A tape library that loses power stops a company's backups, so its operator wants a second, redundant power supply: a module that slides into a bay at the rear of the rack-mounted library. Two modules share the load, either carries it alone, and a technician changes one by hand while the library runs. Bay air reaches 40 °C; the module may use it and must exhaust at the rear.

We press, machine and mould in house and assemble electronics. We buy castings, extrusions, circuit boards, die-cut parts, wound parts and hardware.

Positions are (x, z) in mm from the bay's centreline and the module's underside. Depth is from the library panel's outer face.

| Need | Target or limit |
|---|---|
| Volume; works cost | 20,000 a year; at most €65 |
| Mains | 100 to 240 V, IEC 60320 C14; cord pushed in with 60 N |
| Outputs the library draws, ±5% | 5.15 V 23 A, 12.2 V 12 A, 15.2 V 1.5 A; 250 W together, 360 W for 1 s |
| Mains dropout | 10 ms |
| Air temperature rise | at most 20 K |
| Mass | at most 2 kg |
| Swap | no tools, one straight pull; at most 20 mm proud of the panel |
| IEC 62368-1 | 12 mm finger kept out; earth path at most 0.1 Ω |

| Library side | Fixed sizes |
|---|---|
| Bay | 103 wide, 83 high; guide slots 1.4 high reach x ±61, floors at z 0 left, z 13 right |
| Panel | room 126 x 88; M3 threads at (-56, 73.5), (-56, 30.5), (54.5, 52.5); 4 mm peg at (-56, 13.5) |
| Backplane, depth 204 | holes for 4 mm guide pins at (±40, 27), 15 free behind |
| Its floating card-edge socket | 2 x 22 contacts at 2.54; slot 58.42 wide, 7.5 deep, for 1.6 card; mid-height z 6.8, slot floor at depth 195; body 10 high, 80 long; 80 N to mate or part |

---

## What the numbers ask for

The three outputs together give 250 W. At an assumed 80% efficiency that draws 250 / 0.8 = 312 W and leaves 62 W of heat. Carrying it off at 15 K rise takes 62 / (1.2 × 1005 × 0.015) = 3.4 l/s of air.

The mechanical cases are 80 N to dock or withdraw, 60 N on the inlet, and the weight on the guides.

## One face for fan, inlet and lamps

The box is 100 wide and 80.5 high. Inside its walls there is 95.8 of width, and 78.5 of height under the cover. Those two figures settle the face.

| Choice | Taken | Alternative, and why it loses |
|---|---|---|
| Fan | one 60 mm | two 40 mm stacked need 80 of height |
| Inlet | upright, flange 25 wide | on its side it is 49 wide; 60 + 49 = 109 |
| Grip | caps of the fixing screws, 14.5 proud of the panel | a fixed handle with 25 of finger room breaks the 20 limit |
| Output contacts | the main board's own edge | a separate edge card adds a board and a joint at over 20 A |
| Cooling | finned sinks, 57,500 mm² of fin | the left wall alone has 14,600 mm² |
| Side rails | one bent section, turned over for the left | two sections need two sets of bending tools |

The fan blows out through a grille raised 2.3 mm. Its slots are 6 wide. Air enters at the inner end through 136 holes of 5 mm, about 2,670 mm² or 43% of that face.

## Riding through a dropout

A plain rectifier gives 141 V peak from 100 V mains. A 330 µF capacitor, 20% low, then stores 2.6 J, and 10 ms at 250 W out takes 3.1 J. So a boost stage charges the capacitor to about 385 V. Between 385 and 320 V it gives ½ × 264 µF × (385² − 320²) = 6.0 J, or 19 ms at 312 W.

A forward converter with a 55 : 5 transformer makes 12.2 V. Step-down and boost stages on an upright card make the other two rails from it, each with its own regulation. Several windings on one transformer would leave all but one loosely regulated. Two modules share by letting their voltage sag slightly with load. The model shows no blocking device on the outputs, so a shorted or newly inserted module could pull down the other's rails. Each output needs one, unless the buyer confirms that the backplane has them.

## Getting 43.5 W off seven semiconductors

The bridge, three MOSFETs and boost diode lose 25.5 W on the primary sink. Two rectifiers lose 18 W on the secondary. Both sinks are lengths, 80 and 45 mm, of one aluminium extrusion, so one die serves.

The section has 230 mm of fin in all. With an assumed 20 W/m²K the primary rises 25.5 / (0.0368 × 20) = 35 K and the secondary 18 / (0.0207 × 20) = 43 K. The one with the greater rise stands first in the incoming air. With bay air at 40 °C that makes about 83 °C on the secondary and, in air up to 15 K warmer, 90 °C on the primary; the junction temperatures are still to be worked out.

The longest fins are 40 deep with 4.2 gaps, a ratio of 9.5, which keeps the extrusion die ordinary. They pass over the magnetics. A foam baffle fills 36 of the 48 mm lane beside them; the signal leads use part of what stays open.

## Docking blind

The board's tongue is 58.2 wide and ends at depth 194.5, 0.5 short of the slot's floor, so the faceplate stops on the panel first. Two 4 mm guide pins enter the backplane 11.5 mm before home and the tongue enters its socket 7 mm before home. The pins' 4 mm cones, which gather 1.5 each way, have passed by then.

The floor runs on under the fingers. The end panel folds in above them and closes round the tongue with 0.8 clearance. This leaves a pocket 13 high for the 10 mm socket.

One finger ends 1.5 short of the other 43. It parts first, and while it is open the control card holds the outputs off, outside the bay too; with 44 equal fingers the power would part under load. If the socket's springs touch at half its depth, 3.75, the others reach 2.75 past them at home and this one 1.25. A pull at 0.5 m/s then leaves 1.5 / 500 = 3 ms to switch off. The short finger has to meet a return contact. The brief does not say which contacts those are, so the model shows it at the left end of the lower row until the library's contact list fixes its place.

## Out by hand

Three bought captive M3 screws hold the module. Each has a 3.5 mm stroke, seven turns. The retracted tip is flush with the faceplate's back, so it cannot catch on the panel.

The user grips the upper left and the right cap, 40 N each. The cap's lip bears on 6.9 mm² of the ferrule, 5.8 MPa.

The faceplate has no fixing to the box at its upper left, where the lamps and fan sit. The single screw at the top therefore takes about 68 of the 80 N, on a tab of the cover 1 thick and 10.5 wide. With a 6.5 mm lever that is 68 × 6.5 / 1.75 = 253 MPa if the tab is free to tilt, and about half if the faceplate holds it upright. DX51D has no guaranteed yield point and may yield below that, so the screw must move nearer the bend or the tab be backed with a second thickness. This is then the first place to test.

## Pieces and how they are made

Aluminium for base and cover would save about 0.5 kg, which the mass limit does not need. Galvanised strip needs no plating after forming, and that serves the cost.

| Piece | Material | Process, and what it asks |
|---|---|---|
| Base, cover, end panel, rails | galvanised DX51D, 1.0 | progressive die; inside radius 1, reliefs beside tabs, extruded collars for M3 threads |
| Faceplate | steel DC01, 1.5 | stamped, grille pressed, countersunk, tumbled, yellow zinc; grille webs at least 3.1 |
| Sinks | aluminium 6063-T6 | extruded, sawn, drilled, tapped |
| Main board, two cards | FR4, 1.6 | etched, placed, soldered; mains kept apart from output |
| Liner | PC film V0, 0.5 | steel-rule die, self-adhesive |
| Baffle | flame-retardant foam | steel-rule die, self-adhesive |

Bought complete: captive screws, guide pins, fan, inlet, lamps and holders, magnetics, capacitor, semiconductors, step-down module, connectors, thermistors, standoffs, earth stud and fasteners.

Serrated screws bite through the plating to earth the faceplate and cover; toothed washers do it at the end panel. The inlet's earth lead has its own M4 stud in the floor.

## Order of assembly

1. Locate the rails on half-shears in the base and spot-weld them. Press in standoffs and stud; stick in the liner.
2. Screw the semiconductors to the sinks, then build and solder the board with its cards. Lower it in and drive six screws.
3. Fit captive screws, lamps, fan and inlet to the faceplate. Lay it in front of the box, connect the earth and mains leads, and screw it to the base.
4. Plug in the signal leads and tie their sleeve to the right wall.
5. Fit the cover with its baffle, and drive the faceplate's top screw into it. Six screws on the right enter the base; six on the left enter the sinks, bracing and earthing them.
6. Fit the end panel with two screws and the two guide pins.

## Check against the brief

| Target | Verdict |
|---|---|
| 20,000 a year | met: dies, extrusion and stock parts suit it |
| €65 | not costed; parts and labour to be added up before release; served by galvanised strip, one sink section, one rail section and the board's own contacts |
| Mains range; C14 | inlet fits; range to be tested |
| Cord, 60 N | met by calculation: the plate spans 60 mm between box screws; 356 N·mm at the opening's lower edge, on the 13.3 mm of plate beside it, is 71 MPa, against 140 for DC01's least yield |
| Outputs, 250 W, ±5% | to be tested, once each has a blocking device here or in the backplane |
| 360 W for 1 s | to be tested; 360 / 12.2 = 29.5 A plus conversion loss brings the 30 A choke to its rating or just past it, so it needs a higher rating, or its inductance at that current worked out, first |
| Dropout 10 ms | 19 ms calculated; to be tested |
| Air rise 20 K | 15 K at 3.4 l/s; flow in the full box to be tested |
| 2 kg | met, about 1.7 kg added up |
| No tools, straight pull | met in layout; 80 N through two 9.5 mm caps and the cover's tab to be tested once the tab is strengthened |
| 20 mm proud | met, 14.5 |
| 12 mm finger | met at the live parts, widest slot 6; at the inner end a finger enters the 13 mm socket pocket, where the contacts carry at most 15.2 V |
| Earth 0.1 Ω | to be tested |
| Bay and panel | met: 100.3 wide over screw heads, 80.5 high, rails to ±60.5, face 123 x 85 |
| Backplane | met in nominal sizes; tolerance stack to be worked out, first for the 0.5 mm at the slot's floor |

I accept some trade-offs. Nothing ejects the module, so the fingers do all the work. One hazard is not accepted and stays open: it is not shown that the outputs shut off before the contacts part, so for now the cord must be pulled before the module. The tongue's short finger is there to switch them off; before release, a test at full load must show them off before the power fingers leave the socket; if not, the finger must be shorter or the switch-off faster. The baffle leaves a 9.9 mm gap at the right wall, and some air bypasses the fins there.

design.py (build123d, millimetres) builds the pieces and their assembly, and ends with product, the parts list, where each made piece names the folder of its shop programs. Its other words: bodies: what moves as one, the first standing still; joins: how the copies of a body hold; joints: a tree, each at 0 in the pose drawn; flexible: thin and springy; stops: copies that meet at the end of a range; cables: drawn only; order: each copy with the way it comes from, and how far; show: about six seconds of the product at work; stands: false if it is held, hung or bolted down; mounted: what a wall, door or bench holds; part_of: the larger machine; in_place: wound, tied or threaded where it sits; yearly: how many are made in a year; spec: the ratings, loads, sizes and flows of such a product; tools: tool points with their payload. Part 1 of 2:

FILE: design.py
"""Slide-in redundant power supply for a tape library: 100 to 240 V in; 5.15 V 23 A, 12.2 V 12 A and 15.2 V 1.5 A out."""
import math

from build123d import *


# Faceplate; places on it are (x, z), and its front lies on y = 0
PLATE_T, PLATE_H, PLATE_LEFT, PLATE_RIGHT, PLATE_R = 1.5, 85, -62.5, 53, 0.8
REACH = 60.5  # ear, foot and rails
EAR = (41.5, 57)
RAIL_TOP = 14
PLATE_LOW, FOOT_RAMP = 1, (43, 45.5)  # the lower edge steps down to the foot
FAN_AT, INLET_AT = (-12.5, 45.5), (33.5, 49)
THUMB_AT = [(-56, 73.5), (-56, 30.5), (54.5, 52.5)]
LAMP_X, LAMP_PITCH, LAMP_HOLE = -46.5, 10, 4.6
LED_BACK, LED_LEGS = 4.2, 4
LOW_Z = 13.5
FLOOR_SCREWS, TOP_SCREW = [(28.5, LOW_Z), (38.5, LOW_Z)], (22.5, 73.5)
TAB_SCREW = (-41, 9)  # under the part label
PEG_AT, PEG_HOLE = (-56, LOW_Z), 5  # open, for a peg on the library's panel
DOME_H, DOME_TOP, DOME_FOOT, DOME_R = 2.3, 23.5, 28.5, 3  # the grille stands proud of the fan
SLOT_RINGS, SPOKE, SLOT_R = [(13.7, 19.7), (22.8, 28.8)], 3.5, 1.5
PLATE_SINK, FAN_SINK, SHEET_SINK = (6.2, 4.2), (7.2, 5.2), (5.9, 4.5)  # countersinks: rim, hole
FLAT_HEAD, FLAT_EDGE, FAN_HEAD = 5.5, 0.35, 6.5  # ISO 7046 M3: diameter, height over the cone; the fan screw's diameter

# Box
T, BEND, CORNER = 1, 1, 1
FOLD = BEND + T
HALF, TOP, BACK = 50, 80.5, 199  # over the cover
COVER_PLAY, SKIRT_LOW = 0.1, RAIL_TOP + 0.4  # the cover clears the walls and the rails
WALL = HALF - T - COVER_PLAY  # over the base
WALL_TOP, WALL_FRONT, WALL_BACK = 78, PLATE_T + FOLD, BACK - T - FOLD
RIGHT_SCREWS = [(y, z) for y in (76, 120, 164) for z in (36, 74)]
NOTCH_Z, NOTCH_W, NOTCH_DEPTH = (26, 51), 6, 2  # in the cover's back edges, for the end panel's tabs
COLLAR_D, COLLAR_H, COLLAR_MOUTH = 4, 1.1, 4.2  # extruded and tapped M3; under a flat head the mouth is countersunk clear of its cone
RELIEF = 2
FLOOR_LIP, LEFT_TAB, TOP_TAB = (22, 19), (11, 13), (10.5, 12)  # width, height
TOP_TAB_X = 23.25
BACK_TABS, BACK_TAB_L, BACK_X, BACK_HOLE = [(27, 18), (70, 12)], 15, 40, 3.4  # z and width of each
GUIDE_AT, BACK_SCREWS = ([(-BACK_X, z), (BACK_X, z)] for z, _ in BACK_TABS)  # two pins for the backplane and two screws hold the end panel
GUIDE_D, GUIDE_L, GUIDE_THREAD, GUIDE_TIP, GUIDE_HEX = 4, 18, 5, (1, 4), (5.5, 2.4)  # the tip's diameter and length, the hexagon's flats and height
LAMP_ROOM = (12, 26)  # y, z: a corner cut from the left wall
SHELF_W, SCREEN_Y, SCREEN_PLAY = 95, 183, 0.8  # the end panel roofs the fingers and closes round their tongue
VENT_D, VENT_PITCH, VENT_COLUMNS, VENT_ROWS, VENT_Z = 5, 6.2, 15, 11, 48
RAIL_END, RAIL_LEG, RAIL_LEAD, LEFT_RAIL_START = 183, 12, (5, 15), 10
RAIL_PEGS, RAIL_PEG = [(y, RAIL_TOP / 2) for y in (25, 165)], (3, 0.5, 3.1)  # half-shears that place a rail for welding: diameter, height, its hole
STUD_AT, STUD_D, STUD_L = (40, 14), 4, 10  # x, y of the earth stud in the floor
TIES_Y, TIE_Z, BRIDGE = (28, 98, 142), 66, (14, 3, 2.5)  # lances in the right wall: length, width, height
SLEEVE_D, SLEEVE_BORE, SLEEVE_Y = 5, 4.2, (21, 146)  # round the nine signal leads
LINER_T, LINER_HOLE = 0.5, 6
BAFFLE, BAFFLE_AT = (36, 23, 10), (20, 124)  # shuts the lane beside the fins: width, height, thickness; x, y

# Cable tie 2.5 x 100
CABLE_TIE_BUNDLE = 6.5  # round the sleeve and the lance
CABLE_TIE_W = 2.5  # strap width
CABLE_TIE_T = 1  # strap thickness
CABLE_TIE_HEAD_L = 5  # head length, along the strap
CABLE_TIE_HEAD_W = 4.7
CABLE_TIE_HEAD_H = 3.6  # head height, outward from the bundle

# Captive thumbscrew, M3 x 0.5 into the library's panel; z is measured out from the faceplate
M3, M3_PITCH, STROKE = 3, 0.5, 3.5
CAP_D, CAP_H, CAP_TOP, CAP_BORE, CAP_EDGE = 9.5, 7.5, 13, 7.4, 0.5
RIBS, RIB_DEPTH, RIB_H = 32, 0.3, 6.2
HEAD_D, HEAD_H, CROSS = 5.8, 2.5, (3.6, 0.8, 1.8)  # the recess: length, width, depth
FERRULE_D, FLANGE_D, FLANGE_H, LIP_D = 5.1, 6.6, 0.7, 5.9  # flange and the cap's lip behind it
SHANK_D, SHANK_BORE, FERRULE_HOLE, FLARE = 4.6, 3.8, 4.7, 0.5  # flared into the faceplate's back
HEAD_SIDE = [(HEAD_D / 2, 0), (HEAD_D / 2, 0.8), (HEAD_D / 2 + 0.5, 0.8), (HEAD_D / 2 + 0.5, 1.6), (HEAD_D / 2, 1.6)]  # the cap is moulded round a knurled band
HEAD_Z = CAP_TOP - HEAD_H
FERRULE_H, SCREW_L = HEAD_Z - STROKE, HEAD_Z + PLATE_T

# Fan, 60 mm frame with holes on a 50 square
FAN_S, FAN_T, FAN_P, FAN_HOLE, FAN_FLANGE, FAN_BORE = 60, 25, 50, 4.3, 4, 57
FAN_HUB, FAN_BLADES, FAN_STRUTS, FAN_STRUT, FAN_LEAD, FAN_LEAD_ANGLE = 27, 7, 4, 3, 1.4, -113

# IEC 60320 C14 inlet
INLET_BOSS, INLET_R, INLET_PROUD, INLET_PLAY = (23, 31), 4.5, 1.2, 0.2
INLET_SCREWS, INLET_EAR, INLET_FLANGE, INLET_BODY = 40, 9, 3, (21, 28, 17.5)
INLET_TAB, TAB_T, TAB_EYE = 8, 0.8, 2  # each core is hooked through its tab's eye, soldered and sleeved
C14_W, C14_H, C14_DEPTH, C14_KEY, C14_LEAD, C14_PIN = 16.3, 24.25, 17, 4.8, 0.8, (4, 2)
C14_PINS = {"live": (-2, 7, 12), "neutral": (-2, -7, 12), "earth": (2, 0, 15)}  # x, y, length

# Boards and what stands on them, at places (x, y)
BOARD_T, BOARD_Z, BOARD_LEFT, BOARD_RIGHT, BOARD_FRONT, BOARD_BACK = 1.6, 6, -47, 44.5, 8, 182
BOARD_TOP = BOARD_Z + BOARD_T
STUD_ROOM = (12, 22)  # a corner cut away, so that the board drops in past the earth stud
FINGERS, FINGER_PITCH = 22, 2.54  # for a card-edge socket of 2 x 22 contacts (EDAC 395, Sullins EBC22), slot 58.42 x 7.5 deep
FINGER, FINGER_ROOT, FINGER_EDGE, FINGER_SHORT = (1.6, 0.035), 187, 0.5, 1.5  # copper's width and thickness; one finger is short, to part first and switch the outputs off
TONGUE_HALF, TONGUE_END, TONGUE_LEAD = 29.1, 196, 1.2
BOARD_SCREWS, BOARD_HOLE, STANDOFF_D = [(-41, 14), (5, 14), (40.5, 60), (13, 104), (-41, 177.5), (40.5, 177.5)], 3.2, 4.2
CARDS = {"Control card": (36, 34, "J2", 2), "Converter card": (42, 66, "J6", 2.54)}  # length, height, header, its pitch
CARD_ROW = 4
MODULE, MODULE_AT, MODULE_FINS = (33, 13.5, 8), (2, 33), (4, 1, 6)  # the 5.15 V converter on its card; count, thickness and height of its fins
LEAD, LEAD_PLAY = 3, 0.2  # pins below the board's top, and their play in its holes
CORE_LIFT = 3  # of the transformers' ferrite over the board, for clearance between mains and output
SINK_X, SINK_FOOT, SINK_SPINE, DEVICE_Z = -40, 6, 4.5, 17.5  # SINK_X: the face that takes the devices
FINS, FIN_T, FIN_PITCH, FIN_Z, SINK_R = [15] * 2 + [20] * 2 + [40] * 4, 1.6, 5.8, 26, 0.5  # short beside the control card, long over the magnetics
SINK_BACK, SINK_RIB = WALL - T + SINK_X, 7.4  # two ribs lie on the left wall, and the cover's screws brace and earth them
RIB_Z = [FIN_Z + FIN_T / 2 + (gap + 0.5) * FIN_PITCH for gap in (0, len(FINS) - 2)]
FOOT_TAP, FOOT_DRILL, M3_CORE, PAD_T = 8, 10, 2.5, 0.3
WASHER_M4, SEMS = (7.6, 4.1, 0.9), (6, 1.3)  # DIN 127 B, pressed flat; an M3 screw's two captive washers
SENSOR_T, SENSOR_D, SENSOR_L = 0.5, 3, 11.5  # thermistor in a ring lug
SENSORS = {"Q3": (1, -38.5), "D8": (-1, -36.5)}  # the device whose screw holds it: its way along y, x of its two holes in the board
SENSOR_Y = (134.4, 136.2)
SINKS = {"Primary sink": (42, 122, (66, 107.5), (52, 112), ("D1", "Q1", "D2", "Q2", "Q3")),  # from y, to y, foot screws, wall screws, devices
         "Secondary sink": (128, 173, (141, 167), (160,), ("D8", "D9"))}
SEATS = {"Bridge": 4, "MOSFET": 2.7, "Boost diode": 2.7, "Rectifier": 5}  # thickness under the screw


def row(count, pitch, x=0):
    return [(x, (k - (count - 1) / 2) * pitch) for k in range(count)]


LEG_X = 4  # legs are formed forward, to keep their pads 2.9 from the earthed sink
SWITCH_PINS = [(LEG_X, -2.54), (LEG_X + 4, 0), (LEG_X, 2.54)]  # the drain leg is kinked forward for creepage
PINS = {  # piece: pin diameter, pins
    "Bridge": (1.2, row(4, 5.08, LEG_X)[::-1]), "MOSFET": (1, SWITCH_PINS), "Boost diode": (1, row(2, 5.08, LEG_X)),
    "Rectifier": (1.4, row(3, 5.45, LEG_X)),
    "Line choke": (1, [(5, 7.5), (-5, 7.5), (5, -7.5), (-5, -7.5)]), "Boost choke": (1.2, row(2, 20)),
    "Output choke": (2.6, [(-10, 0), (10, 0)]), "Bulk capacitor": (1.8, row(2, 10)[::-1]),
    "Transformer": (1.6, [(5, -11.5), (-5, -11.5), (-15, 11.5), (-10, 11.5), (10, 11.5), (15, 11.5)]),
    "Standby transformer": (0.7, [(1.5, -6.5), (6.5, -6.5), (-6.5, -6.5), (-3.5, -6.5), (3.5, 6.5), (-3.5, 6.5)]),
    "Gate transformer": (0.7, [(4.5, -3.5), (4.5, 3.5), (-4.5, -3.5), (-4.5, 3.5)]),
    "Mains connector": (1.5, [(3.96, 0), (-3.96, 0)]), "Card header": (0.6, row(9, 2)),
    "Converter header": (0.8, [(x, y) for _, y in row(16, 2.54) for _, x in row(2, 2.54)]),
    "Fan connector": (0.6, row(3, 2)), "Lamp connector": (0.6, row(6, 2))}
PLUGS = {"Mains connector": (12, 9, 16), "Fan connector": (4.5, 8, 8), "Lamp connector": (4.5, 14, 8)}
PLACED = {  # reference on the main board: piece, x, y
    "D1": ("Bridge", SINK_X, 54), "Q1": ("MOSFET", SINK_X, 73), "D2": ("Boost diode", SINK_X, 86),
    "Q2": ("MOSFET", SINK_X, 100), "Q3": ("MOSFET", SINK_X, 115),
    "D8": ("Rectifier", SINK_X + PAD_T, 145), "D9": ("Rectifier", SINK_X + PAD_T, 163),
    "L1": ("Line choke", 5, 42), "L2": ("Boost choke", -1, 73.5), "L3": ("Output choke", -4, 155),
    "C6": ("Bulk capacitor", 25, 82), "T1": ("Transformer", 1.5, 129.5), "T2": ("Standby transformer", 29.5, 129.5),
    "T3": ("Gate transformer", -21.5, 99.5), "J1": ("Mains connector", 28, 27), "J2": ("Card header", -15, 70.4),
    "J3": ("Fan connector", 41, 167), "J4": ("Lamp connector", 41, 154), "J6": ("Converter header", 26, 160.5)}

UP = (Align.CENTER, Align.CENTER, Align.MIN)
DOWN = (Align.CENTER, Align.CENTER, Align.MAX)
LAMP_AT = [(LAMP_X, FAN_AT[1] + k * LAMP_PITCH) for k in (1, 0, -1)]
FAN_SCREWS = [(FAN_AT[0] + i * FAN_P / 2, FAN_AT[1] + j * FAN_P / 2) for j in (1, -1) for i in (-1, 1)]
INLET_SCREW_AT = [(INLET_AT[0], INLET_AT[1] + k * INLET_SCREWS / 2) for k in (1, -1)]
PLATE_SCREWS = [TAB_SCREW, *FLOOR_SCREWS, TOP_SCREW]
FLOOR_LIP_X = (FLOOR_SCREWS[0][0] + FLOOR_SCREWS[1][0]) / 2
VENT_GRID = [((i - (VENT_COLUMNS - 1 - j % 2) / 2) * VENT_PITCH, VENT_Z + (j - (VENT_ROWS - 1) / 2) * VENT_PITCH * math.sqrt(3) / 2)
             for j in range(VENT_ROWS) for i in range(VENT_COLUMNS - j % 2)]
VENTS = [at for at in VENT_GRID if all(math.dist(at, fixing) > VENT_PITCH + T for fixing in BACK_SCREWS + GUIDE_AT)]
SLEEVE_X = WALL - T - BRIDGE[2] - SLEEVE_D / 2
SINK_SCREWS = [(SINK_X - SINK_FOOT / 2, y) for sink in SINKS.values() for y in sink[2]]
LEFT_SCREWS = [(y, BOARD_TOP + z) for sink in SINKS.values() for y in sink[3] for z in RIB_Z]
SIDE_SCREWS = [(1, *at) for at in RIGHT_SCREWS] + [(-1, *at) for at in LEFT_SCREWS]
*BASE_COLLARS, TOP_COLLAR = [((WALL, y, z), (-1, 0, 0)) for y, z in RIGHT_SCREWS] + [((x, PLATE_T, z), (0, 1, 0)) for x, z in PLATE_SCREWS]
PLATE_OUTLINE = [(PLATE_LEFT, PLATE_LOW), (FOOT_RAMP[0], PLATE_LOW), (FOOT_RAMP[1], 0), (REACH, 0), (REACH, RAIL_TOP), (PLATE_RIGHT, RAIL_TOP),
                 (PLATE_RIGHT, EAR[0]), (REACH, EAR[0]), (REACH, EAR[1]), (PLATE_RIGHT, EAR[1]), (PLATE_RIGHT, PLATE_H), (PLATE_LEFT, PLATE_H)]
TONGUE = [(TONGUE_HALF + 1, BOARD_BACK), (TONGUE_HALF, BOARD_BACK + 1), (TONGUE_HALF, TONGUE_END - TONGUE_LEAD), (TONGUE_HALF - TONGUE_LEAD, TONGUE_END)]
BOARD_OUTLINE = [(BOARD_LEFT, BOARD_BACK), (BOARD_LEFT, BOARD_FRONT), (STUD_ROOM[0], BOARD_FRONT), (STUD_ROOM[0], STUD_ROOM[1] - 2),
                 (STUD_ROOM[0] + 2, STUD_ROOM[1]), (BOARD_RIGHT, STUD_ROOM[1]), (BOARD_RIGHT, BOARD_BACK), *TONGUE, *[(-x, y) for x, y in TONGUE[::-1]]]


def facing(at, normal):
    return Plane(at, z_dir=normal).location


def on_front(at, out=0):
    return Plane.XZ.location * Pos(*at, out)


def on_board(ref):
    return Pos(*PLACED[ref][1:], BOARD_TOP)


def header_reach(card):
    """From the middle of a card's header to the card's face."""
    _, _, ref, pitch = CARDS[card]
    return pitch / 2 - PINS[PLACED[ref][0]][1][0][0]


def card_holes(card):
    """Where the header's pins enter the card; the row further from it passes over the nearer."""
    pins = PINS[PLACED[CARDS[card][2]][0]][1]
    return [(y, CARD_ROW + x - pins[0][0]) for x, y in pins]


def on_card(card):
    return on_board(CARDS[card][2]) * Plane.YZ.offset(-header_reach(card) - BOARD_T).location


def on_device(ref, lift=0, way=1):
    return on_board(ref) * Plane((SEATS[PLACED[ref][0]] + lift, 0, DEVICE_Z), (0, way, 0), (1, 0, 0)).location


def turned(*profile):
    """A solid of revolution about z, through (r, z)."""
    with BuildPart() as body:
        with BuildSketch(Plane.XZ):
            Polygon(*profile, align=None)
        revolve(axis=Axis.Z)
    return body.part


def flange(at, outward, up, width, height, corner=CORNER):
    """The bend and leg that carry a sheet on from its edge; at lies on the face that becomes the bend's outside."""
    with BuildPart() as leg:
        with BuildSketch(Plane.YZ):
            with BuildLine():
                RadiusArc((0, 0), (FOLD, FOLD), -FOLD)
                Polyline((FOLD, FOLD), (FOLD, height), (BEND, height), (BEND, FOLD))
                RadiusArc((BEND, FOLD), (0, T), BEND)
                Line((0, T), (0, 0))
            make_face()
        extrude(amount=width / 2, both=True)
        if corner:
            fillet(leg.edges().filter_by(Axis.Y).group_by(Axis.Z)[-1], corner)
    return Plane(at, x_dir=Vector(outward).cross(Vector(up)), z_dir=up).location * leg.part


def countersink(rim, hole, depth):
    return turned((0, 0), (rim / 2, 0), (hole / 2, (hole - rim) / 2), (hole / 2, -depth), (0, -depth))


def add_collars(places, sunk=True):
    """Tapped collars; each place lies on the face where the screw enters, and looks into the sheet."""
    with Locations(*[facing(*place) for place in places]):
        Cylinder(COLLAR_D / 2, T + COLLAR_H, align=UP)
        Cylinder(M3 / 2, T + COLLAR_H, align=UP, mode=Mode.SUBTRACT)
        if sunk:
            Cone(COLLAR_MOUTH / 2, 0, COLLAR_MOUTH / 2, align=UP, mode=Mode.SUBTRACT)


def grille_slots():
    with BuildSketch() as slots:
        for inner, outer in SLOT_RINGS[::-1]:
            Circle(outer)
            Circle(inner, mode=Mode.SUBTRACT)
        for angle in (45, -45):
            Rectangle(FAN_S, SPOKE, rotation=angle, mode=Mode.SUBTRACT)
        fillet([v for v in slots.vertices() if abs(v.Y) > SPOKE], SLOT_R)
    return slots.sketch


def dome(drop, floor):
    """All between a face of the raised grille and the level floor; drop is 0 for the front face, PLATE_T for the back."""
    shift = drop * math.tan(math.atan2(DOME_H, DOME_FOOT - DOME_TOP) / 2)
    rim = DOME_FOOT + DOME_R
    with BuildPart() as body:
        with BuildSketch(Plane.XZ) as section:
            Polygon((0, floor), (rim, floor), (rim, -drop), (DOME_FOOT - shift, -drop), (DOME_TOP - shift, DOME_H - drop), (0, DOME_H - drop), align=None)
            crest, foot = section.vertices().filter_by(lambda v: 0 < v.X < rim).sort_by(Axis.X)
            fillet(crest, DOME_R + PLATE_T - drop)
            fillet(section.vertices().sort_by_distance(foot)[0], DOME_R + drop)
        revolve(axis=Axis.Z)
    return Pos(FAN_AT) * body.part


def plate_blank():
    with BuildSketch() as blank:
        Polygon(*PLATE_OUTLINE, align=None)
        fillet(blank.vertices(), PLATE_R)
        with Locations(INLET_AT):
            RectangleRounded(*(size + 2 * INLET_PLAY for size in INLET_BOSS), INLET_R + INLET_PLAY, mode=Mode.SUBTRACT)
    return blank.sketch


def make_faceplate():
    with BuildPart() as plate:
        extrude(plate_blank(), -PLATE_T)
        add(dome(0, -PLATE_T))
        add(dome(PLATE_T, -2 * PLATE_T), mode=Mode.SUBTRACT)
        with BuildSketch():
            with Locations(FAN_AT):
                add(grille_slots())
            with Locations(*LAMP_AT):
                Circle(LAMP_HOLE / 2)
            with Locations(PEG_AT):
                Circle(PEG_HOLE / 2)
        extrude(amount=2 * DOME_H, both=True, mode=Mode.SUBTRACT)
        for places, sizes in ((FAN_SCREWS, FAN_SINK), (PLATE_SCREWS + INLET_SCREW_AT, PLATE_SINK)):
            with Locations(*places):
                add(countersink(*sizes, PLATE_T), mode=Mode.SUBTRACT)
        with Locations(*[facing((*at, -PLATE_T), (0, 0, -1)) for at in THUMB_AT]):
            add(countersink(SHANK_D + 2 * FLARE, FERRULE_HOLE, PLATE_T), mode=Mode.SUBTRACT)
    return plate.part


def floor_outline():
    """It runs on under the output fingers, to guard them."""
    front, edge, lip = WALL_FRONT, WALL - FOLD, FLOOR_LIP_X - FLOOR_LIP[0] / 2
    return [(-edge, front), (RELIEF - edge, front), (RELIEF - edge, PLATE_T), (lip - RELIEF, PLATE_T), (lip - RELIEF, front + T),
            (lip, front + T), (lip, front), (edge, front), (edge, WALL_BACK), (edge - RELIEF, WALL_BACK), (edge - RELIEF, BACK),
            (RELIEF - edge, BACK), (RELIEF - edge, WALL_BACK), (-edge, WALL_BACK)]

def make_base():
    front, back, edge = WALL_FRONT, WALL_BACK, WALL - FOLD
    with BuildPart() as base:
        with BuildSketch():
            Polygon(*floor_outline(), align=None)
            with Locations(*BOARD_SCREWS):
                Circle(STANDOFF_D / 2, mode=Mode.SUBTRACT)
            with Locations(STUD_AT):
                Circle(STUD_D / 2, mode=Mode.SUBTRACT)
        extrude(amount=T)
        for side in (-1, 1):
            add(flange((side * edge, (front + back) / 2, 0), (side, 0, 0), (0, 0, 1), back - front, WALL_TOP, 0))
            for z, width in BACK_TABS:
                add(flange((side * WALL, back, z), (0, 1, 0), (-side, 0, 0), width, BACK_TAB_L))
            for face, mode in ((WALL, Mode.ADD), (WALL - T, Mode.SUBTRACT)):
                with Locations(*[facing((side * face, y, z), (side, 0, 0)) for y, z in RAIL_PEGS]):
                    Cylinder(RAIL_PEG[0] / 2, RAIL_PEG[1], align=UP, mode=mode)
        with Locations((-WALL, 0, LAMP_ROOM[1])):
            Box(T, LAMP_ROOM[0], WALL_TOP, align=Align.MIN, mode=Mode.SUBTRACT)
        add(flange((FLOOR_LIP_X, front, 0), (0, -1, 0), (0, 0, 1), *FLOOR_LIP))
        add(flange((-WALL, front, TAB_SCREW[1]), (0, -1, 0), (1, 0, 0), *LEFT_TAB))
        add_collars(BASE_COLLARS)
        add_collars([((x, BACK - T, z), (0, -1, 0)) for x, z in BACK_SCREWS + GUIDE_AT], sunk=False)
        with Locations(*[facing((-WALL, y, z), (-1, 0, 0)) for y, z in LEFT_SCREWS]):
            Hole(SHEET_SINK[1] / 2, T)
        length, width, rise = BRIDGE
        arch = [(0, -length / 2), (-rise, rise - length / 2), (-rise, length / 2 - rise), (0, length / 2)]
        with Locations(*[(WALL - T / 2, y, TIE_Z) for y in TIES_Y]):
            Box(T, length, width, mode=Mode.SUBTRACT)
        with BuildSketch(Plane.XY.offset(TIE_Z)):
            with Locations(*[(WALL - T, y) for y in TIES_Y]):
                Polygon(*[(x + T, y) for x, y in arch], *arch[::-1], align=None)
        extrude(amount=width / 2, both=True)
    return base.part


def roof_outline():
    """The cover's top, with a relief on each side of its tab."""
    relief = [(TOP_TAB[0] / 2, WALL_FRONT), (TOP_TAB[0] / 2, WALL_FRONT + T), (TOP_TAB[0] / 2 + RELIEF, WALL_FRONT + T), (TOP_TAB[0] / 2 + RELIEF, PLATE_T)]
    front = [(TOP_TAB_X + side * x, y) for side in (-1, 1) for x, y in relief[::side]]
    return [(FOLD - HALF, PLATE_T), *front, (HALF - FOLD, PLATE_T), (HALF - FOLD, BACK), (FOLD - HALF, BACK)]


def make_cover():
    edge, middle, length = HALF - FOLD, (PLATE_T + BACK) / 2, BACK - PLATE_T
    with BuildPart() as cover:
        with BuildSketch(Plane.XY.offset(TOP)):
            Polygon(*roof_outline(), align=None)
        extrude(amount=-T)
        for side in (-1, 1):
            add(flange((side * edge, middle, TOP), (side, 0, 0), (0, 0, -1), length, TOP - SKIRT_LOW))
        add(flange((TOP_TAB_X, WALL_FRONT, TOP), (0, -1, 0), (0, 0, -1), *TOP_TAB))
        add_collars([TOP_COLLAR])
        with Locations(*[(0, BACK, z) for z in NOTCH_Z]):
            Box(2 * HALF, 2 * NOTCH_DEPTH, NOTCH_W, mode=Mode.SUBTRACT)
        with Locations(*[facing((side * HALF, y, z), (side, 0, 0)) for side, y, z in SIDE_SCREWS]):
            add(countersink(*SHEET_SINK, T), mode=Mode.SUBTRACT)
    return cover.part


def end_outline():
    """The end panel above its bend, (x, z): its tabs lie in the cover's notches."""
    side, tab, top = HALF - T - 0.2, NOTCH_W / 2 - 0.2, TOP - T - 0.2
    right = [(side, RAIL_TOP + FOLD)]
    for z in NOTCH_Z:
        right += [(side, z - tab), (HALF, z - tab), (HALF, z + tab), (side, z + tab)]
    right += [(side, top - T), (side - T, top)]
    return right + [(-x, z) for x, z in right[::-1]]


SHELF, SCREEN = (SHELF_W, BACK - SCREEN_Y - FOLD), (SHELF_W, RAIL_TOP - 0.3)
TONGUE_SLOT = (2 * (TONGUE_HALF + SCREEN_PLAY), BOARD_T + 2 * SCREEN_PLAY, CORNER)


def make_end_panel():
    with BuildPart() as panel:
        with BuildSketch(Plane.XZ.offset(-BACK)):
            Polygon(*end_outline(), align=None)
            with Locations(*VENTS):
                Circle(VENT_D / 2, mode=Mode.SUBTRACT)
            with Locations(*BACK_SCREWS, *GUIDE_AT):
                Circle(BACK_HOLE / 2, mode=Mode.SUBTRACT)
        extrude(amount=T)
        add(flange((0, BACK, RAIL_TOP + FOLD), (0, 0, -1), (0, -1, 0), *SHELF, 0))
        add(flange((0, SCREEN_Y + FOLD, RAIL_TOP + T), (0, -1, 0), (0, 0, -1), *SCREEN))
        with BuildSketch(Plane.XZ.offset(-SCREEN_Y)):
            with Locations((0, BOARD_Z + BOARD_T / 2)):
                RectangleRounded(*TONGUE_SLOT)
        extrude(amount=-T, mode=Mode.SUBTRACT)
    return panel.part


def rail_wing(start):
    """The running face, with its lead-in; it slides in the bay's guide, to the library maker's own sizes."""
    root = WALL + FOLD
    corners = [(root, start), (REACH, start), (REACH, RAIL_END - RAIL_LEAD[1]), (REACH - RAIL_LEAD[0], RAIL_END), (root, RAIL_END)]
    with BuildSketch() as wing:
        Polygon(*corners, align=None)
        fillet(wing.vertices().filter_by(lambda v: v.X > root + T), CORNER)
    return wing.sketch


def make_rail(start):
    with BuildPart() as rail:
        with BuildSketch(Plane.XY.offset(RAIL_TOP - T)):
            add(rail_wing(start))
        extrude(amount=T)
        add(flange((WALL + FOLD, (start + RAIL_END) / 2, RAIL_TOP), (-1, 0, 0), (0, 0, -1), RAIL_END - start, RAIL_LEG))
        with Locations(*[facing((WALL, y, z), (1, 0, 0)) for y, z in RAIL_PEGS]):
            Hole(RAIL_PEG[2] / 2, T)
    return rail.part


def make_liner():
    right, front = BOARD_RIGHT + 0.5, BOARD_FRONT - 1
    with BuildPart() as liner:
        with BuildSketch() as film:
            Polygon((BOARD_LEFT, front), (STUD_ROOM[0], front), STUD_ROOM, (right, STUD_ROOM[1]), (right, BOARD_BACK), (BOARD_LEFT, BOARD_BACK), align=None)
            fillet(film.vertices(), CORNER)
            with Locations(*BOARD_SCREWS):
                Circle(LINER_HOLE / 2, mode=Mode.SUBTRACT)
        extrude(amount=LINER_T)
    return liner.part


def make_baffle():
    with BuildPart() as baffle:
        with BuildSketch():
            RectangleRounded(*BAFFLE[:2], CORNER)
        extrude(amount=BAFFLE[2])
    return baffle.part


def ring(outer, inner, height):
    return turned((inner / 2, 0), (outer / 2, 0), (outer / 2, height), (inner / 2, height))


def sink_outline():
    """The extruded section (x, z); devices lie against x = 0."""
    comb = []
    for k, length in enumerate(FINS):
        z = FIN_Z + k * FIN_PITCH
        comb += [(0, z), (length, z), (length, z + FIN_T), (0, z + FIN_T)]
    low, high, half = *RIB_Z, SINK_RIB / 2
    back = [(SINK_BACK, comb[-1][1]), (SINK_BACK, high - half), (SINK_SPINE, high - half), (SINK_SPINE, low + half),
            (SINK_BACK, low + half), (SINK_BACK, low - half), (SINK_FOOT, low - half), (SINK_FOOT, 0)]
    return [(0, 0), *comb[:-1], *[(-x, z) for x, z in back]]


def make_sink(name):
    start, end, feet, walls, devices = SINKS[name]
    with BuildPart() as sink:
        with BuildSketch(Plane.XZ) as section:
            Polygon(*sink_outline(), align=None)
            fillet(section.vertices(), SINK_R)
        extrude(amount=start - end)
        with Locations(*[facing((0, PLACED[ref][2] - start, DEVICE_Z), (1, 0, 0)) for ref in devices],
                       *[facing((0, y - start, z), (1, 0, 0)) for y in walls for z in RIB_Z]):
            Hole(M3 / 2, SINK_BACK)
        with Locations(*[(-SINK_FOOT / 2, y - start) for y in feet]):
            add(turned((0, 0), (M3 / 2, 0), (M3 / 2, FOOT_TAP), (M3_CORE / 2, FOOT_TAP), (M3_CORE / 2, FOOT_DRILL),
                       (0, FOOT_DRILL + 0.3 * M3_CORE)), mode=Mode.SUBTRACT)
    return sink.part


def make_main_board():
    with BuildPart() as board:
        with BuildSketch():
            Polygon(*BOARD_OUTLINE, align=None)
            with Locations(*BOARD_SCREWS, *SINK_SCREWS):
                Circle(BOARD_HOLE / 2, mode=Mode.SUBTRACT)
            for piece, x, y in PLACED.values():
                d, pins = PINS[piece]
                with Locations(*[(x + u, y + v) for u, v in pins]):
                    Circle((d + LEAD_PLAY) / 2, mode=Mode.SUBTRACT)
        extrude(amount=BOARD_T)
        fingers = [(x, FINGER_ROOT, z) for z in (0, BOARD_T) for _, x in row(FINGERS, FINGER_PITCH)]
        for places, short in ((fingers[:1], FINGER_SHORT), (fingers[1:], 0)):
            with Locations(*places):
                Box(FINGER[0], TONGUE_END - FINGER_EDGE - short - FINGER_ROOT, 2 * FINGER[1], align=(Align.CENTER, Align.MIN, Align.CENTER))
    return board.part


def make_card(name):
    length, height, ref, _ = CARDS[name]
    with BuildPart() as card:
        with BuildSketch():
            Rectangle(length, height, align=(Align.CENTER, Align.MIN))
            with Locations(*card_holes(name)):
                Circle((PINS[PLACED[ref][0]][0] + LEAD_PLAY) / 2, mode=Mode.SUBTRACT)
        extrude(amount=BOARD_T)
    return card.part


def make_control_card():
    return make_card("Control card")


def make_converter_card():
    return make_card("Converter card")




def cross_recess(length, width, depth):
    with BuildPart() as recess:
        for angle in (0, 90):
            Box(length, width, depth, rotation=(0, 0, angle), align=DOWN)
        Cone(width / 2, length / 2, depth, align=DOWN, mode=Mode.INTERSECT)
    return recess.part


def make_thumbscrew():
    with BuildPart() as screw:
        add(turned((0, -SCREW_L), (M3 / 2 - 0.5, -SCREW_L), (M3 / 2, 0.5 - SCREW_L), (M3 / 2, 0), *HEAD_SIDE, (HEAD_D / 2, HEAD_H - 0.2),
                   (HEAD_D / 2 - 0.2, HEAD_H), (0, HEAD_H)))
        with Locations((0, 0, HEAD_H)):
            add(cross_recess(*CROSS), mode=Mode.SUBTRACT)
    return screw.part


def make_cap():
    """The thumbscrew's ribbed grip; its lip catches behind the ferrule's flange."""
    r, lip, foot, end = CAP_D / 2, -STROKE - FLANGE_H, HEAD_H - RIB_H, HEAD_H - CAP_H
    with BuildPart() as cap:
        add(turned((CAP_BORE / 2, lip), (LIP_D / 2, lip), (LIP_D / 2, end), (r - 1, end), (r - RIB_DEPTH, lip), (r - RIB_DEPTH, foot), (r, foot),
                   (r, HEAD_H - CAP_EDGE), (r - CAP_EDGE, HEAD_H), (HEAD_D / 2, HEAD_H), *HEAD_SIDE[::-1], (CAP_BORE / 2, 0)))
        with BuildSketch(Plane.XY.offset(foot)):
            with PolarLocations(r, RIBS):
                Polygon((0.05 - RIB_DEPTH, 0), (0.05, -RIB_DEPTH), (0.05, RIB_DEPTH), align=None)
        extrude(amount=RIB_H, mode=Mode.SUBTRACT)
    return cap.part


def make_ferrule():
    under = FERRULE_H - FLANGE_H
    return turned((SHANK_D / 2 + FLARE, -PLATE_T), (SHANK_D / 2, FLARE - PLATE_T), (SHANK_D / 2, 0), (FERRULE_D / 2, 0), (FERRULE_D / 2, under),
                  (FLANGE_D / 2, under), (FLANGE_D / 2, FERRULE_H), (SHANK_BORE / 2, FERRULE_H), (SHANK_BORE / 2, FLARE - PLATE_T), (SHANK_BORE / 2 + FLARE, -PLATE_T))


def make_guide_pin():
    """It is in its hole of the backplane before the fingers reach their socket, and gathers 1.5 each way."""
    with BuildPart() as pin:
        add(turned((0, -GUIDE_THREAD), (M3 / 2, -GUIDE_THREAD), (M3 / 2, 0), (GUIDE_D / 2, 0), (GUIDE_D / 2, GUIDE_L - GUIDE_TIP[1]), (GUIDE_TIP[0] / 2, GUIDE_L), (0, GUIDE_L)))
        add(make_nut(M3, *GUIDE_HEX))
    return pin.part


def add_pins(piece, top=0):
    d, pins = PINS[piece]
    with Locations(*[(x, y, -LEAD) for x, y in pins]):
        Cylinder(d / 2, LEAD + top, align=UP)


def make_device(piece, width, thick, low, high):
    """A power semiconductor, upright, its back on x = 0."""
    d, pins = PINS[piece]
    back = (Align.MIN, Align.CENTER, Align.MIN)
    with BuildPart() as device:
        with Locations((0, 0, low)):
            Box(SEATS[piece], width, high - low, align=back)
            Box(thick, width, DEVICE_Z - 3.5 - low, align=back)
        with Locations(facing((0, 0, DEVICE_Z), (1, 0, 0))):
            Hole(BOARD_HOLE / 2, thick)
        add_pins(piece, low + 1)
        for x, y in pins:
            if x > LEG_X:
                with Locations((LEG_X, y, low)):
                    Box(x - LEG_X, d / 2, 0.8, align=back)
    return device.part


def make_pad():
    with BuildPart() as pad:
        with Locations((0, 0, 13.5)):
            Box(PAD_T, 17.5, 24, align=(Align.MIN, Align.CENTER, Align.CENTER))
        with Locations(facing((0, 0, DEVICE_Z), (1, 0, 0))):
            Hole(BOARD_HOLE / 2, PAD_T)
    return pad.part


def make_sensor():
    with BuildPart() as sensor:
        with BuildSketch():
            Circle(SEMS[0] / 2)
            Rectangle(SENSOR_L / 2 + 1, SENSOR_D - 1, align=(Align.MIN, Align.CENTER))
            Circle(BOARD_HOLE / 2, mode=Mode.SUBTRACT)
        extrude(amount=SENSOR_T)
        with Locations(Location((SENSOR_L, 0, SENSOR_D / 2 + 0.1), (0, 90, 0))):
            Cylinder(SENSOR_D / 2, SENSOR_L / 2, align=DOWN)
    return sensor.part


def make_module():
    """Its own board, lying on its pads, with two chokes on it."""
    length, width, height = MODULE
    with BuildPart() as module:
        Box(length, width, 4, align=UP)
        with GridLocations(12, 0, 2, 1):
            Box(10, width - 2, height, align=UP)
    return module.part


def make_module_sink():
    (length, width, _), (count, thick, height) = MODULE, MODULE_FINS
    with BuildPart() as sink:
        Box(length, width, 1.5 * thick, align=UP)
        with GridLocations(0, (width - thick) / (count - 1), 1, count):
            Box(length, thick, height, align=UP)
    return sink.part


def make_choke(piece, d, width, foot, axis):
    """An upright wound toroid on its foot plate."""
    with BuildPart() as choke:
        Box(*foot, 2, align=UP)
        with BuildSketch(Plane.XY.offset(d / 2 + 1)):
            with Locations((0, 0.33 * d) if axis == "x" else (0.33 * d, 0)):
                RectangleRounded(width, 0.34 * d, 0.12 * d, rotation=0 if axis == "x" else 90)
        revolve(axis=Axis((0, 0, d / 2 + 1), (1, 0, 0) if axis == "x" else (0, 1, 0)))
        add_pins(piece)
    return choke.part


def make_transformer(piece, width, depth, height):
    """Two ferrite E halves round an upright taped bobbin, whose two pin rails hold them off the board."""
    rows = 2 * abs(PINS[piece][1][0][1])
    with BuildPart() as transformer:
        with GridLocations(0, rows, 1, 2):
            Box(width, depth - rows, CORE_LIFT + 0.2 * height, align=UP)
        with Locations((0, 0, CORE_LIFT + height / 2)):
            Box(width - 1, 0.32 * width, height)
            Cylinder(0.36 * width, 0.72 * height)
        add_pins(piece)
    return transformer.part


def make_bulk_capacitor():
    with BuildPart() as can:
        add(turned((0, 0), (15, 0), (15, 3), (14.2, 4), (15, 5), (15, 39), (14, 40), (0, 40)))
        add_pins("Bulk capacitor")
    return can.part


def make_connector(piece):
    """A wire-to-board header with its plug in."""
    with BuildPart() as connector:
        Box(*PLUGS[piece], align=UP)
        add_pins(piece)
    return connector.part


def make_header(card):
    _, _, ref, pitch = CARDS[card]
    (d, pins), reach = PINS[PLACED[ref][0]], header_reach(card)
    with BuildPart() as header:
        Box(2 * reach, 2 * pins[-1][1] + pitch, pitch, align=UP)
        for (x, y), (_, z) in zip(pins, card_holes(card)):
            with Locations((x, y, -LEAD)):
                Cylinder(d / 2, LEAD + z + d, align=UP)
            with Locations(facing((x, y, z), (-1, 0, 0))):
                Cylinder(0.4 * d, x + reach + LEAD, align=UP)
    return header.part


def make_fan_frame():
    with BuildPart() as frame:
        with BuildSketch(Plane.XY, Plane.XY.offset(FAN_T - FAN_FLANGE)):
            RectangleRounded(FAN_S, FAN_S, 4)
        extrude(amount=FAN_FLANGE)
        Cylinder(FAN_S / 2 - 0.2, FAN_T, align=UP)
        Cylinder(FAN_BORE / 2, FAN_T, align=UP, mode=Mode.SUBTRACT)
        Cylinder(FAN_HUB / 2, FAN_STRUT, align=UP)
        with PolarLocations(0, FAN_STRUTS, FAN_LEAD_ANGLE):
            Box(FAN_BORE / 2 + 0.5, 4, FAN_STRUT, align=(Align.MIN, Align.CENTER, Align.MIN))
        with GridLocations(FAN_P, FAN_P, 2, 2):
            Hole(FAN_HOLE / 2)
        with Locations(Rot(0, 0, FAN_LEAD_ANGLE) * Pos(FAN_HUB / 2 - 1, 0)):
            Box(FAN_S / 2, FAN_LEAD + 1, FAN_LEAD, align=(Align.MIN, Align.CENTER, Align.MIN), mode=Mode.SUBTRACT)
    return frame.part


def make_fan_rotor():
    low, high, tip = FAN_STRUT + 0.4, FAN_T - 0.5, FAN_BORE / 2 - 0.8
    with BuildPart() as blade:
        for r, lean in ((FAN_HUB / 2 - 3, 58), (tip + 2, 38)):
            c, s = math.cos(math.radians(lean)), math.sin(math.radians(lean))
            half = 0.45 * (high - low) / s
            with BuildSketch(Plane((r, 0, (low + high) / 2), (0, c, s), (1, 0, 0))):
                with BuildLine():
                    ThreePointArc((-half, 0), (0, 0.14 * half + 1), (half, 0))
                    ThreePointArc((half, 0), (0, 0.14 * half), (-half, 0))
                make_face()
        loft()
        Cylinder(tip, FAN_T, align=UP, mode=Mode.INTERSECT)
    with BuildPart() as rotor:
        with Locations((0, 0, low)):
            Cylinder(FAN_HUB / 2, high - low, align=UP)
        fillet(rotor.edges().group_by(Axis.Z)[-1], 1)
        with PolarLocations(0, FAN_BLADES):
            add(blade.part)
    return rotor.part


def make_fan_lead():
    with BuildPart() as lead:
        with Locations(Location((FAN_HUB / 2 - 1, 0, FAN_LEAD / 2), (0, 90, 0))):
            Cylinder(FAN_LEAD / 2, FAN_S / 2 + 4 - FAN_HUB / 2, align=UP)
    return lead.part

def make_inlet():
    floor, back, w, h = INLET_PROUD - C14_DEPTH, -INLET_BODY[2], C14_W / 2, C14_H / 2
    with BuildPart() as inlet:
        with BuildSketch(Plane.XY.offset(-PLATE_T)):
            RectangleRounded(*INLET_BOSS, INLET_R)
        extrude(amount=PLATE_T + INLET_PROUD)
        fillet(inlet.edges().group_by(Axis.Z)[-1], 0.6)
        with BuildSketch(Plane.XY.offset(-PLATE_T)):
            RectangleRounded(INLET_BOSS[0] + 2, INLET_BOSS[1] + 2, INLET_R)
            SlotCenterToCenter(INLET_SCREWS, INLET_EAR, rotation=90)
            with GridLocations(0, INLET_SCREWS, 1, 2):
                Circle(1.7, mode=Mode.SUBTRACT)
        extrude(amount=-INLET_FLANGE)
        with BuildSketch():
            RectangleRounded(*INLET_BODY[:2], 2)
        extrude(amount=back)
        with BuildSketch(Plane.XY.offset(floor)):
            Polygon((-w, -h), (w - C14_KEY, -h), (w, C14_KEY - h), (w, h - C14_KEY), (w - C14_KEY, h), (-w, h), align=None)
        extrude(amount=C14_DEPTH, mode=Mode.SUBTRACT)
        chamfer(inlet.faces().sort_by(Axis.Z)[-1].inner_wires()[0].edges(), C14_LEAD)
        with Locations(*[(x, y, floor) for x, y, _ in C14_PINS.values()]):
            Box(C14_PIN[0], TAB_T, floor - back, align=DOWN, mode=Mode.SUBTRACT)
    return inlet.part


def make_inlet_pin(length):
    """A plated pin of the inlet on the recess's floor, with its solder tab behind."""
    with BuildPart() as pin:
        Box(*C14_PIN, length, align=UP)
        chamfer(pin.edges().group_by(Axis.Z)[-1], 0.7)
        Box(C14_PIN[0], TAB_T, INLET_BODY[2] + INLET_TAB + INLET_PROUD - C14_DEPTH, align=DOWN)
        with Locations(facing((0, 0, pin.part.bounding_box().min.Z + TAB_EYE), (0, 1, 0))):
            Hole(TAB_EYE / 2)
    return pin.part


def make_flat_screw(d, head, length, sink, drive):
    """A countersunk screw, its cone in the countersink (rim, hole) whose rim lies on z = 0."""
    seat = (head - sink[0]) / 2
    top = seat + FLAT_EDGE
    with BuildPart() as screw:
        add(turned((0, top - length), (d / 2 - 0.3, top - length), (d / 2, top + 0.3 - length), (d / 2, (d - sink[0]) / 2), (head / 2, seat), (head / 2, top), (0, top)))
        if drive == "cross":
            with Locations((0, 0, top)):
                add(cross_recess(0.55 * head, 0.13 * head, 0.33 * head), mode=Mode.SUBTRACT)
        else:
            with BuildSketch(Plane.XY.offset(top)):
                Circle(1.4)
                with PolarLocations(1.5, 6):
                    Circle(0.5, mode=Mode.SUBTRACT)
            extrude(amount=-0.8, mode=Mode.SUBTRACT)
    return screw.part


def make_pan_screw(length):
    """With its captive washers, which bear on z = 0."""
    r, head = SEMS[0] / 2, SEMS[1]
    with BuildPart() as screw:
        add(turned((0, head - length), (1.15, head - length), (M3 / 2, head + 0.35 - length), (M3 / 2, 0), (r, 0), (r, 0.5), (2.6, 0.5), (2.6, head),
                   (2.8, head), (2.8, head + 1.1), (1.6, head + 2.4), (0, head + 2.4)))
        with Locations((0, 0, head + 2.4)):
            add(cross_recess(3, 0.7, 1.8), mode=Mode.SUBTRACT)
    return screw.part


def make_nut(d, flats, height):
    with BuildPart() as nut:
        with BuildSketch():
            RegularPolygon(flats / 2, 6, major_radius=False)
            Circle(d / 2, mode=Mode.SUBTRACT)
        extrude(amount=height)
    return nut.part


def make_earth_lug():
    with BuildPart() as lug:
        with BuildSketch():
            Circle(4)
            Rectangle(8, 2.8, align=(Align.MIN, Align.CENTER))
            Circle(2.15, mode=Mode.SUBTRACT)
        extrude(amount=0.75)
        with Locations(Location((7, 0, 1.65), (0, 90, 0))):
            add(ring(4.3, 1.8, 10))
    return lug.part


def make_cable_tie_tie():
    r = CABLE_TIE_BUNDLE / 2
    with BuildPart() as tie:
        with Locations((-r - CABLE_TIE_T / 2, 0, -r - CABLE_TIE_HEAD_H / 2)):
            Box(CABLE_TIE_HEAD_L, CABLE_TIE_HEAD_W, CABLE_TIE_HEAD_H)
            fillet(tie.edges().filter_by(Axis.Z), CABLE_TIE_HEAD_L / 5)
            fillet(tie.faces().sort_by(Axis.Z)[0].edges(), CABLE_TIE_T / 3)
            Box(CABLE_TIE_T * 2, CABLE_TIE_W + 0.6, CABLE_TIE_HEAD_H, mode=Mode.SUBTRACT)  # the slot for the tail
            Box(CABLE_TIE_T, CABLE_TIE_W, CABLE_TIE_HEAD_H)  # the tail, cut flush
        with BuildSketch(Plane.XZ):  # the strap leaves the head sideways and comes back down into it
            Circle(r + CABLE_TIE_T)
            with Locations((-(r + CABLE_TIE_T) / 2, -(r + CABLE_TIE_T) / 2)):
                Rectangle(r + CABLE_TIE_T, r + CABLE_TIE_T)
            Circle(r, mode=Mode.SUBTRACT)
            with Locations((-r / 2, -r / 2)):
                Rectangle(r, r, mode=Mode.SUBTRACT)
        extrude(amount=CABLE_TIE_W / 2, both=True)
    return tie.part


def make_lamp_holder():
    """Its two legs catch behind the faceplate, and behind the LED's flange."""
    r, end = LAMP_HOLE / 2, -LED_BACK - 0.7
    with BuildPart() as holder:
        add(turned((1.5, 1 - LED_BACK), (1.9, 1 - LED_BACK), (1.9, -LED_BACK), (1.6, -LED_BACK), (1.9, end), (r, end), (r, 1 - LED_BACK),
                   (r + 0.35, -PLATE_T), (r, -PLATE_T), (r, 0), (3.1, 0), (3.1, 0.3), (2.8, 0.6), (2.2, 0.6), (1.5, -0.4)))
        with Locations((0, 0, -PLATE_T)):
            with GridLocations(2 * r + 0.4, 0, 2, 1):
                Box(2, 2 * r + 1, LED_BACK, align=DOWN, mode=Mode.SUBTRACT)
    return holder.part


def make_led():
    with BuildPart() as led:
        Cylinder(1.5, 5.2, align=UP)
        fillet(led.edges().group_by(Axis.Z)[-1], 1.4)
        Cylinder(1.9, 1, align=UP)
        with GridLocations(0, 2.54, 1, 2):
            Box(0.5, 0.5, LED_LEGS, align=DOWN)
    return led.part


if __name__ == "__main__":
    thumbscrew, cap, ferrule, guide_pin, sensor, tie = make_thumbscrew(), make_cap(), make_ferrule(), make_guide_pin(), make_sensor(), make_cable_tie_tie()
    mosfet, rectifier, pad = make_device("MOSFET", 10.2, 4.7, 4.5, 20.8), make_device("Rectifier", 16, 5, 3, 23.5), make_pad()
    cover_screw, wall_screw = (make_flat_screw(M3, FLAT_HEAD, length, SHEET_SINK, "cross") for length in (5, 8))
    plate_screw, inlet_screw = (make_flat_screw(M3, FLAT_HEAD, length, PLATE_SINK, "lobes") for length in (5, 10))
    fan_screw = make_flat_screw(5, FAN_HEAD, 8, FAN_SINK, "cross")
    end_screw, board_screw, sink_screw, device_screw = (make_pan_screw(length) for length in (6, 8, 10, 12))
    holder, led, inlet_nut, standoff = make_lamp_holder(), make_led(), make_nut(M3, 5.5, 2.4) + Pos(0, 0, 2.4) * ring(5.2, M3, 1.6), ring(STANDOFF_D, M3, BOARD_Z)
    fan = Location((FAN_AT[0], PLATE_T, FAN_AT[1]), (-90, 0, 0))
    stud = Pos(STUD_AT) * Rot(0, 0, 180)
    turned_over = Location((0, 0, RAIL_TOP), (0, 180, 0))  # the left rail's wing lies level with the floor, and slides in under the library's peg

    def in_inlet(pin):
        return on_front(INLET_AT, INLET_PROUD - C14_DEPTH) * Pos(C14_PINS[pin][:2])

    def under_screw(ref):
        return on_device(ref, SENSOR_T * (ref in SENSORS))

    assembly = Compound(children=[
        Location() * make_base(),  # Base-1
        Location() * make_rail(PLATE_T),  # Right rail-1
        turned_over * make_rail(LEFT_RAIL_START),  # Left rail-1
        Location() * make_cover(),  # Cover-1
        Location() * make_end_panel(),  # End panel-1
        on_front((0, 0)) * make_faceplate(),  # Faceplate-1
        *[on_front(at) * ferrule for at in THUMB_AT],  # Ferrule
        *[on_front(at, HEAD_Z) * thumbscrew for at in THUMB_AT],  # Thumbscrew
        *[on_front(at, HEAD_Z) * cap for at in THUMB_AT],  # Cap
        fan * make_fan_frame(),  # Fan frame-1
        fan * make_fan_rotor(),  # Fan rotor-1
        fan * Rot(0, 0, FAN_LEAD_ANGLE) * make_fan_lead(),  # Fan lead-1
        *[on_front(at) * fan_screw for at in FAN_SCREWS],  # Fan screw
        on_front(INLET_AT) * make_inlet(),  # Inlet-1
        in_inlet("live") * make_inlet_pin(C14_PINS["live"][2]),  # Inlet pin-1
        in_inlet("neutral") * make_inlet_pin(C14_PINS["neutral"][2]),  # Inlet pin-2
        in_inlet("earth") * make_inlet_pin(C14_PINS["earth"][2]),  # Inlet earth pin-1
        *[on_front(at) * inlet_screw for at in INLET_SCREW_AT],  # Inlet screw
        *[facing((x, PLATE_T + INLET_FLANGE, z), (0, 1, 0)) * inlet_nut for x, z in INLET_SCREW_AT],  # Inlet nut
        *[on_front(at) * holder for at in LAMP_AT],  # Lamp holder
        on_front(LAMP_AT[0], -LED_BACK) * led,  # Blue LED-1
        on_front(LAMP_AT[1], -LED_BACK) * led,  # Yellow LED-1
        on_front(LAMP_AT[2], -LED_BACK) * led,  # Green LED-1
        *[on_front(at) * plate_screw for at in PLATE_SCREWS],  # Plate screw
        *[facing((-HALF, y, z), (-1, 0, 0)) * wall_screw for y, z in LEFT_SCREWS],  # Wall screw
        *[facing((HALF, y, z), (1, 0, 0)) * cover_screw for y, z in RIGHT_SCREWS],  # Cover screw
        *[facing((x, BACK, z), (0, 1, 0)) * end_screw for x, z in BACK_SCREWS],  # End screw
        *[facing((x, BACK, z), (0, 1, 0)) * guide_pin for x, z in GUIDE_AT],  # Guide pin
        Location((*BAFFLE_AT, TOP - T - BAFFLE[1] / 2), (-90, 0, 0)) * make_baffle(),  # Baffle-1
        stud * Cylinder(STUD_D / 2, STUD_L, align=UP),  # Earth stud-1
        stud * Pos(0, 0, T) * ring(8, 4.3, 1),  # Toothed washer-1
        stud * Pos(0, 0, T + 1) * make_earth_lug(),  # Earth lug-1
        stud * Pos(0, 0, T + 1.75) * ring(*WASHER_M4),  # Earth washer-1
        stud * Pos(0, 0, T + 1.75 + WASHER_M4[2]) * make_nut(STUD_D, 7, 3.2),  # Earth nut-1
        facing((SLEEVE_X, SLEEVE_Y[0], TIE_Z), (0, 1, 0)) * ring(SLEEVE_D, SLEEVE_BORE, SLEEVE_Y[1] - SLEEVE_Y[0]),  # Sleeve-1
        *[Pos(SLEEVE_X + (CABLE_TIE_BUNDLE - SLEEVE_D) / 2, y, TIE_Z) * tie for y in TIES_Y],  # Cable tie
        *[Pos(at) * standoff for at in BOARD_SCREWS],  # Standoff
        Pos(0, 0, T) * make_liner(),  # Liner-1
        Pos(0, 0, BOARD_Z) * make_main_board(),  # Main board-1
        *[Pos(*at, BOARD_TOP) * board_screw for at in BOARD_SCREWS],  # Board screw
        on_card("Control card") * make_control_card(),  # Control card-1
        on_board("J2") * make_header("Control card"),  # Card header-1
        on_card("Converter card") * make_converter_card(),  # Converter card-1
        on_board("J6") * make_header("Converter card"),  # Converter header-1
        on_card("Converter card") * Pos(*MODULE_AT, BOARD_T) * make_module(),  # Step-down module-1
        on_card("Converter card") * Pos(*MODULE_AT, BOARD_T + MODULE[2]) * make_module_sink(),  # Module sink-1
        Pos(SINK_X, SINKS["Primary sink"][0], BOARD_TOP) * make_sink("Primary sink"),  # Primary sink-1
        Pos(SINK_X, SINKS["Secondary sink"][0], BOARD_TOP) * make_sink("Secondary sink"),  # Secondary sink-1
        *[facing((*at, BOARD_Z), (0, 0, -1)) * sink_screw for at in SINK_SCREWS],  # Sink screw
        *[under_screw(ref) * sink_screw for ref in ("Q1", "D2", "Q2", "Q3")],  # Sink screw
        on_board("D1") * make_device("Bridge", 22, 4, 3, 22),  # Bridge-1
        *[on_board(ref) * mosfet for ref in ("Q1", "Q2", "Q3")],  # MOSFET
        on_board("D2") * make_device("Boost diode", 10.2, 4.7, 4.5, 20.8),  # Boost diode-1
        *[on_board(ref) * rectifier for ref in ("D8", "D9")],  # Rectifier
        *[on_board(ref) * Pos(-PAD_T, 0) * pad for ref in ("D8", "D9")],  # Insulating pad
        *[under_screw(ref) * device_screw for ref in ("D1", "D8", "D9")],  # Device screw
        *[on_device(ref, way=way) * sensor for ref, (way, _) in SENSORS.items()],  # Sink sensor
        on_board("L1") * make_choke("Line choke", 22, 13, (13, 19), "x"),  # Line choke-1
        on_board("L2") * make_choke("Boost choke", 32, 17, (17, 25), "x"),  # Boost choke-1
        on_board("L3") * make_choke("Output choke", 32, 17, (26, 17), "y"),  # Output choke-1
        on_board("C6") * make_bulk_capacitor(),  # Bulk capacitor-1
        on_board("T1") * make_transformer("Transformer", 37, 29, 43),  # Transformer-1
        on_board("T2") * make_transformer("Standby transformer", 16.5, 16, 16),  # Standby transformer-1
        on_board("T3") * make_transformer("Gate transformer", 11, 10, 10),  # Gate transformer-1
        on_board("J1") * make_connector("Mains connector"),  # Mains connector-1
        on_board("J3") * make_connector("Fan connector"),  # Fan connector-1
        on_board("J4") * make_connector("Lamp connector"),  # Lamp connector-1
    ])


def copies(piece, count, first=1):
    return [f"{piece}-{k}" for k in range(first, first + count)]
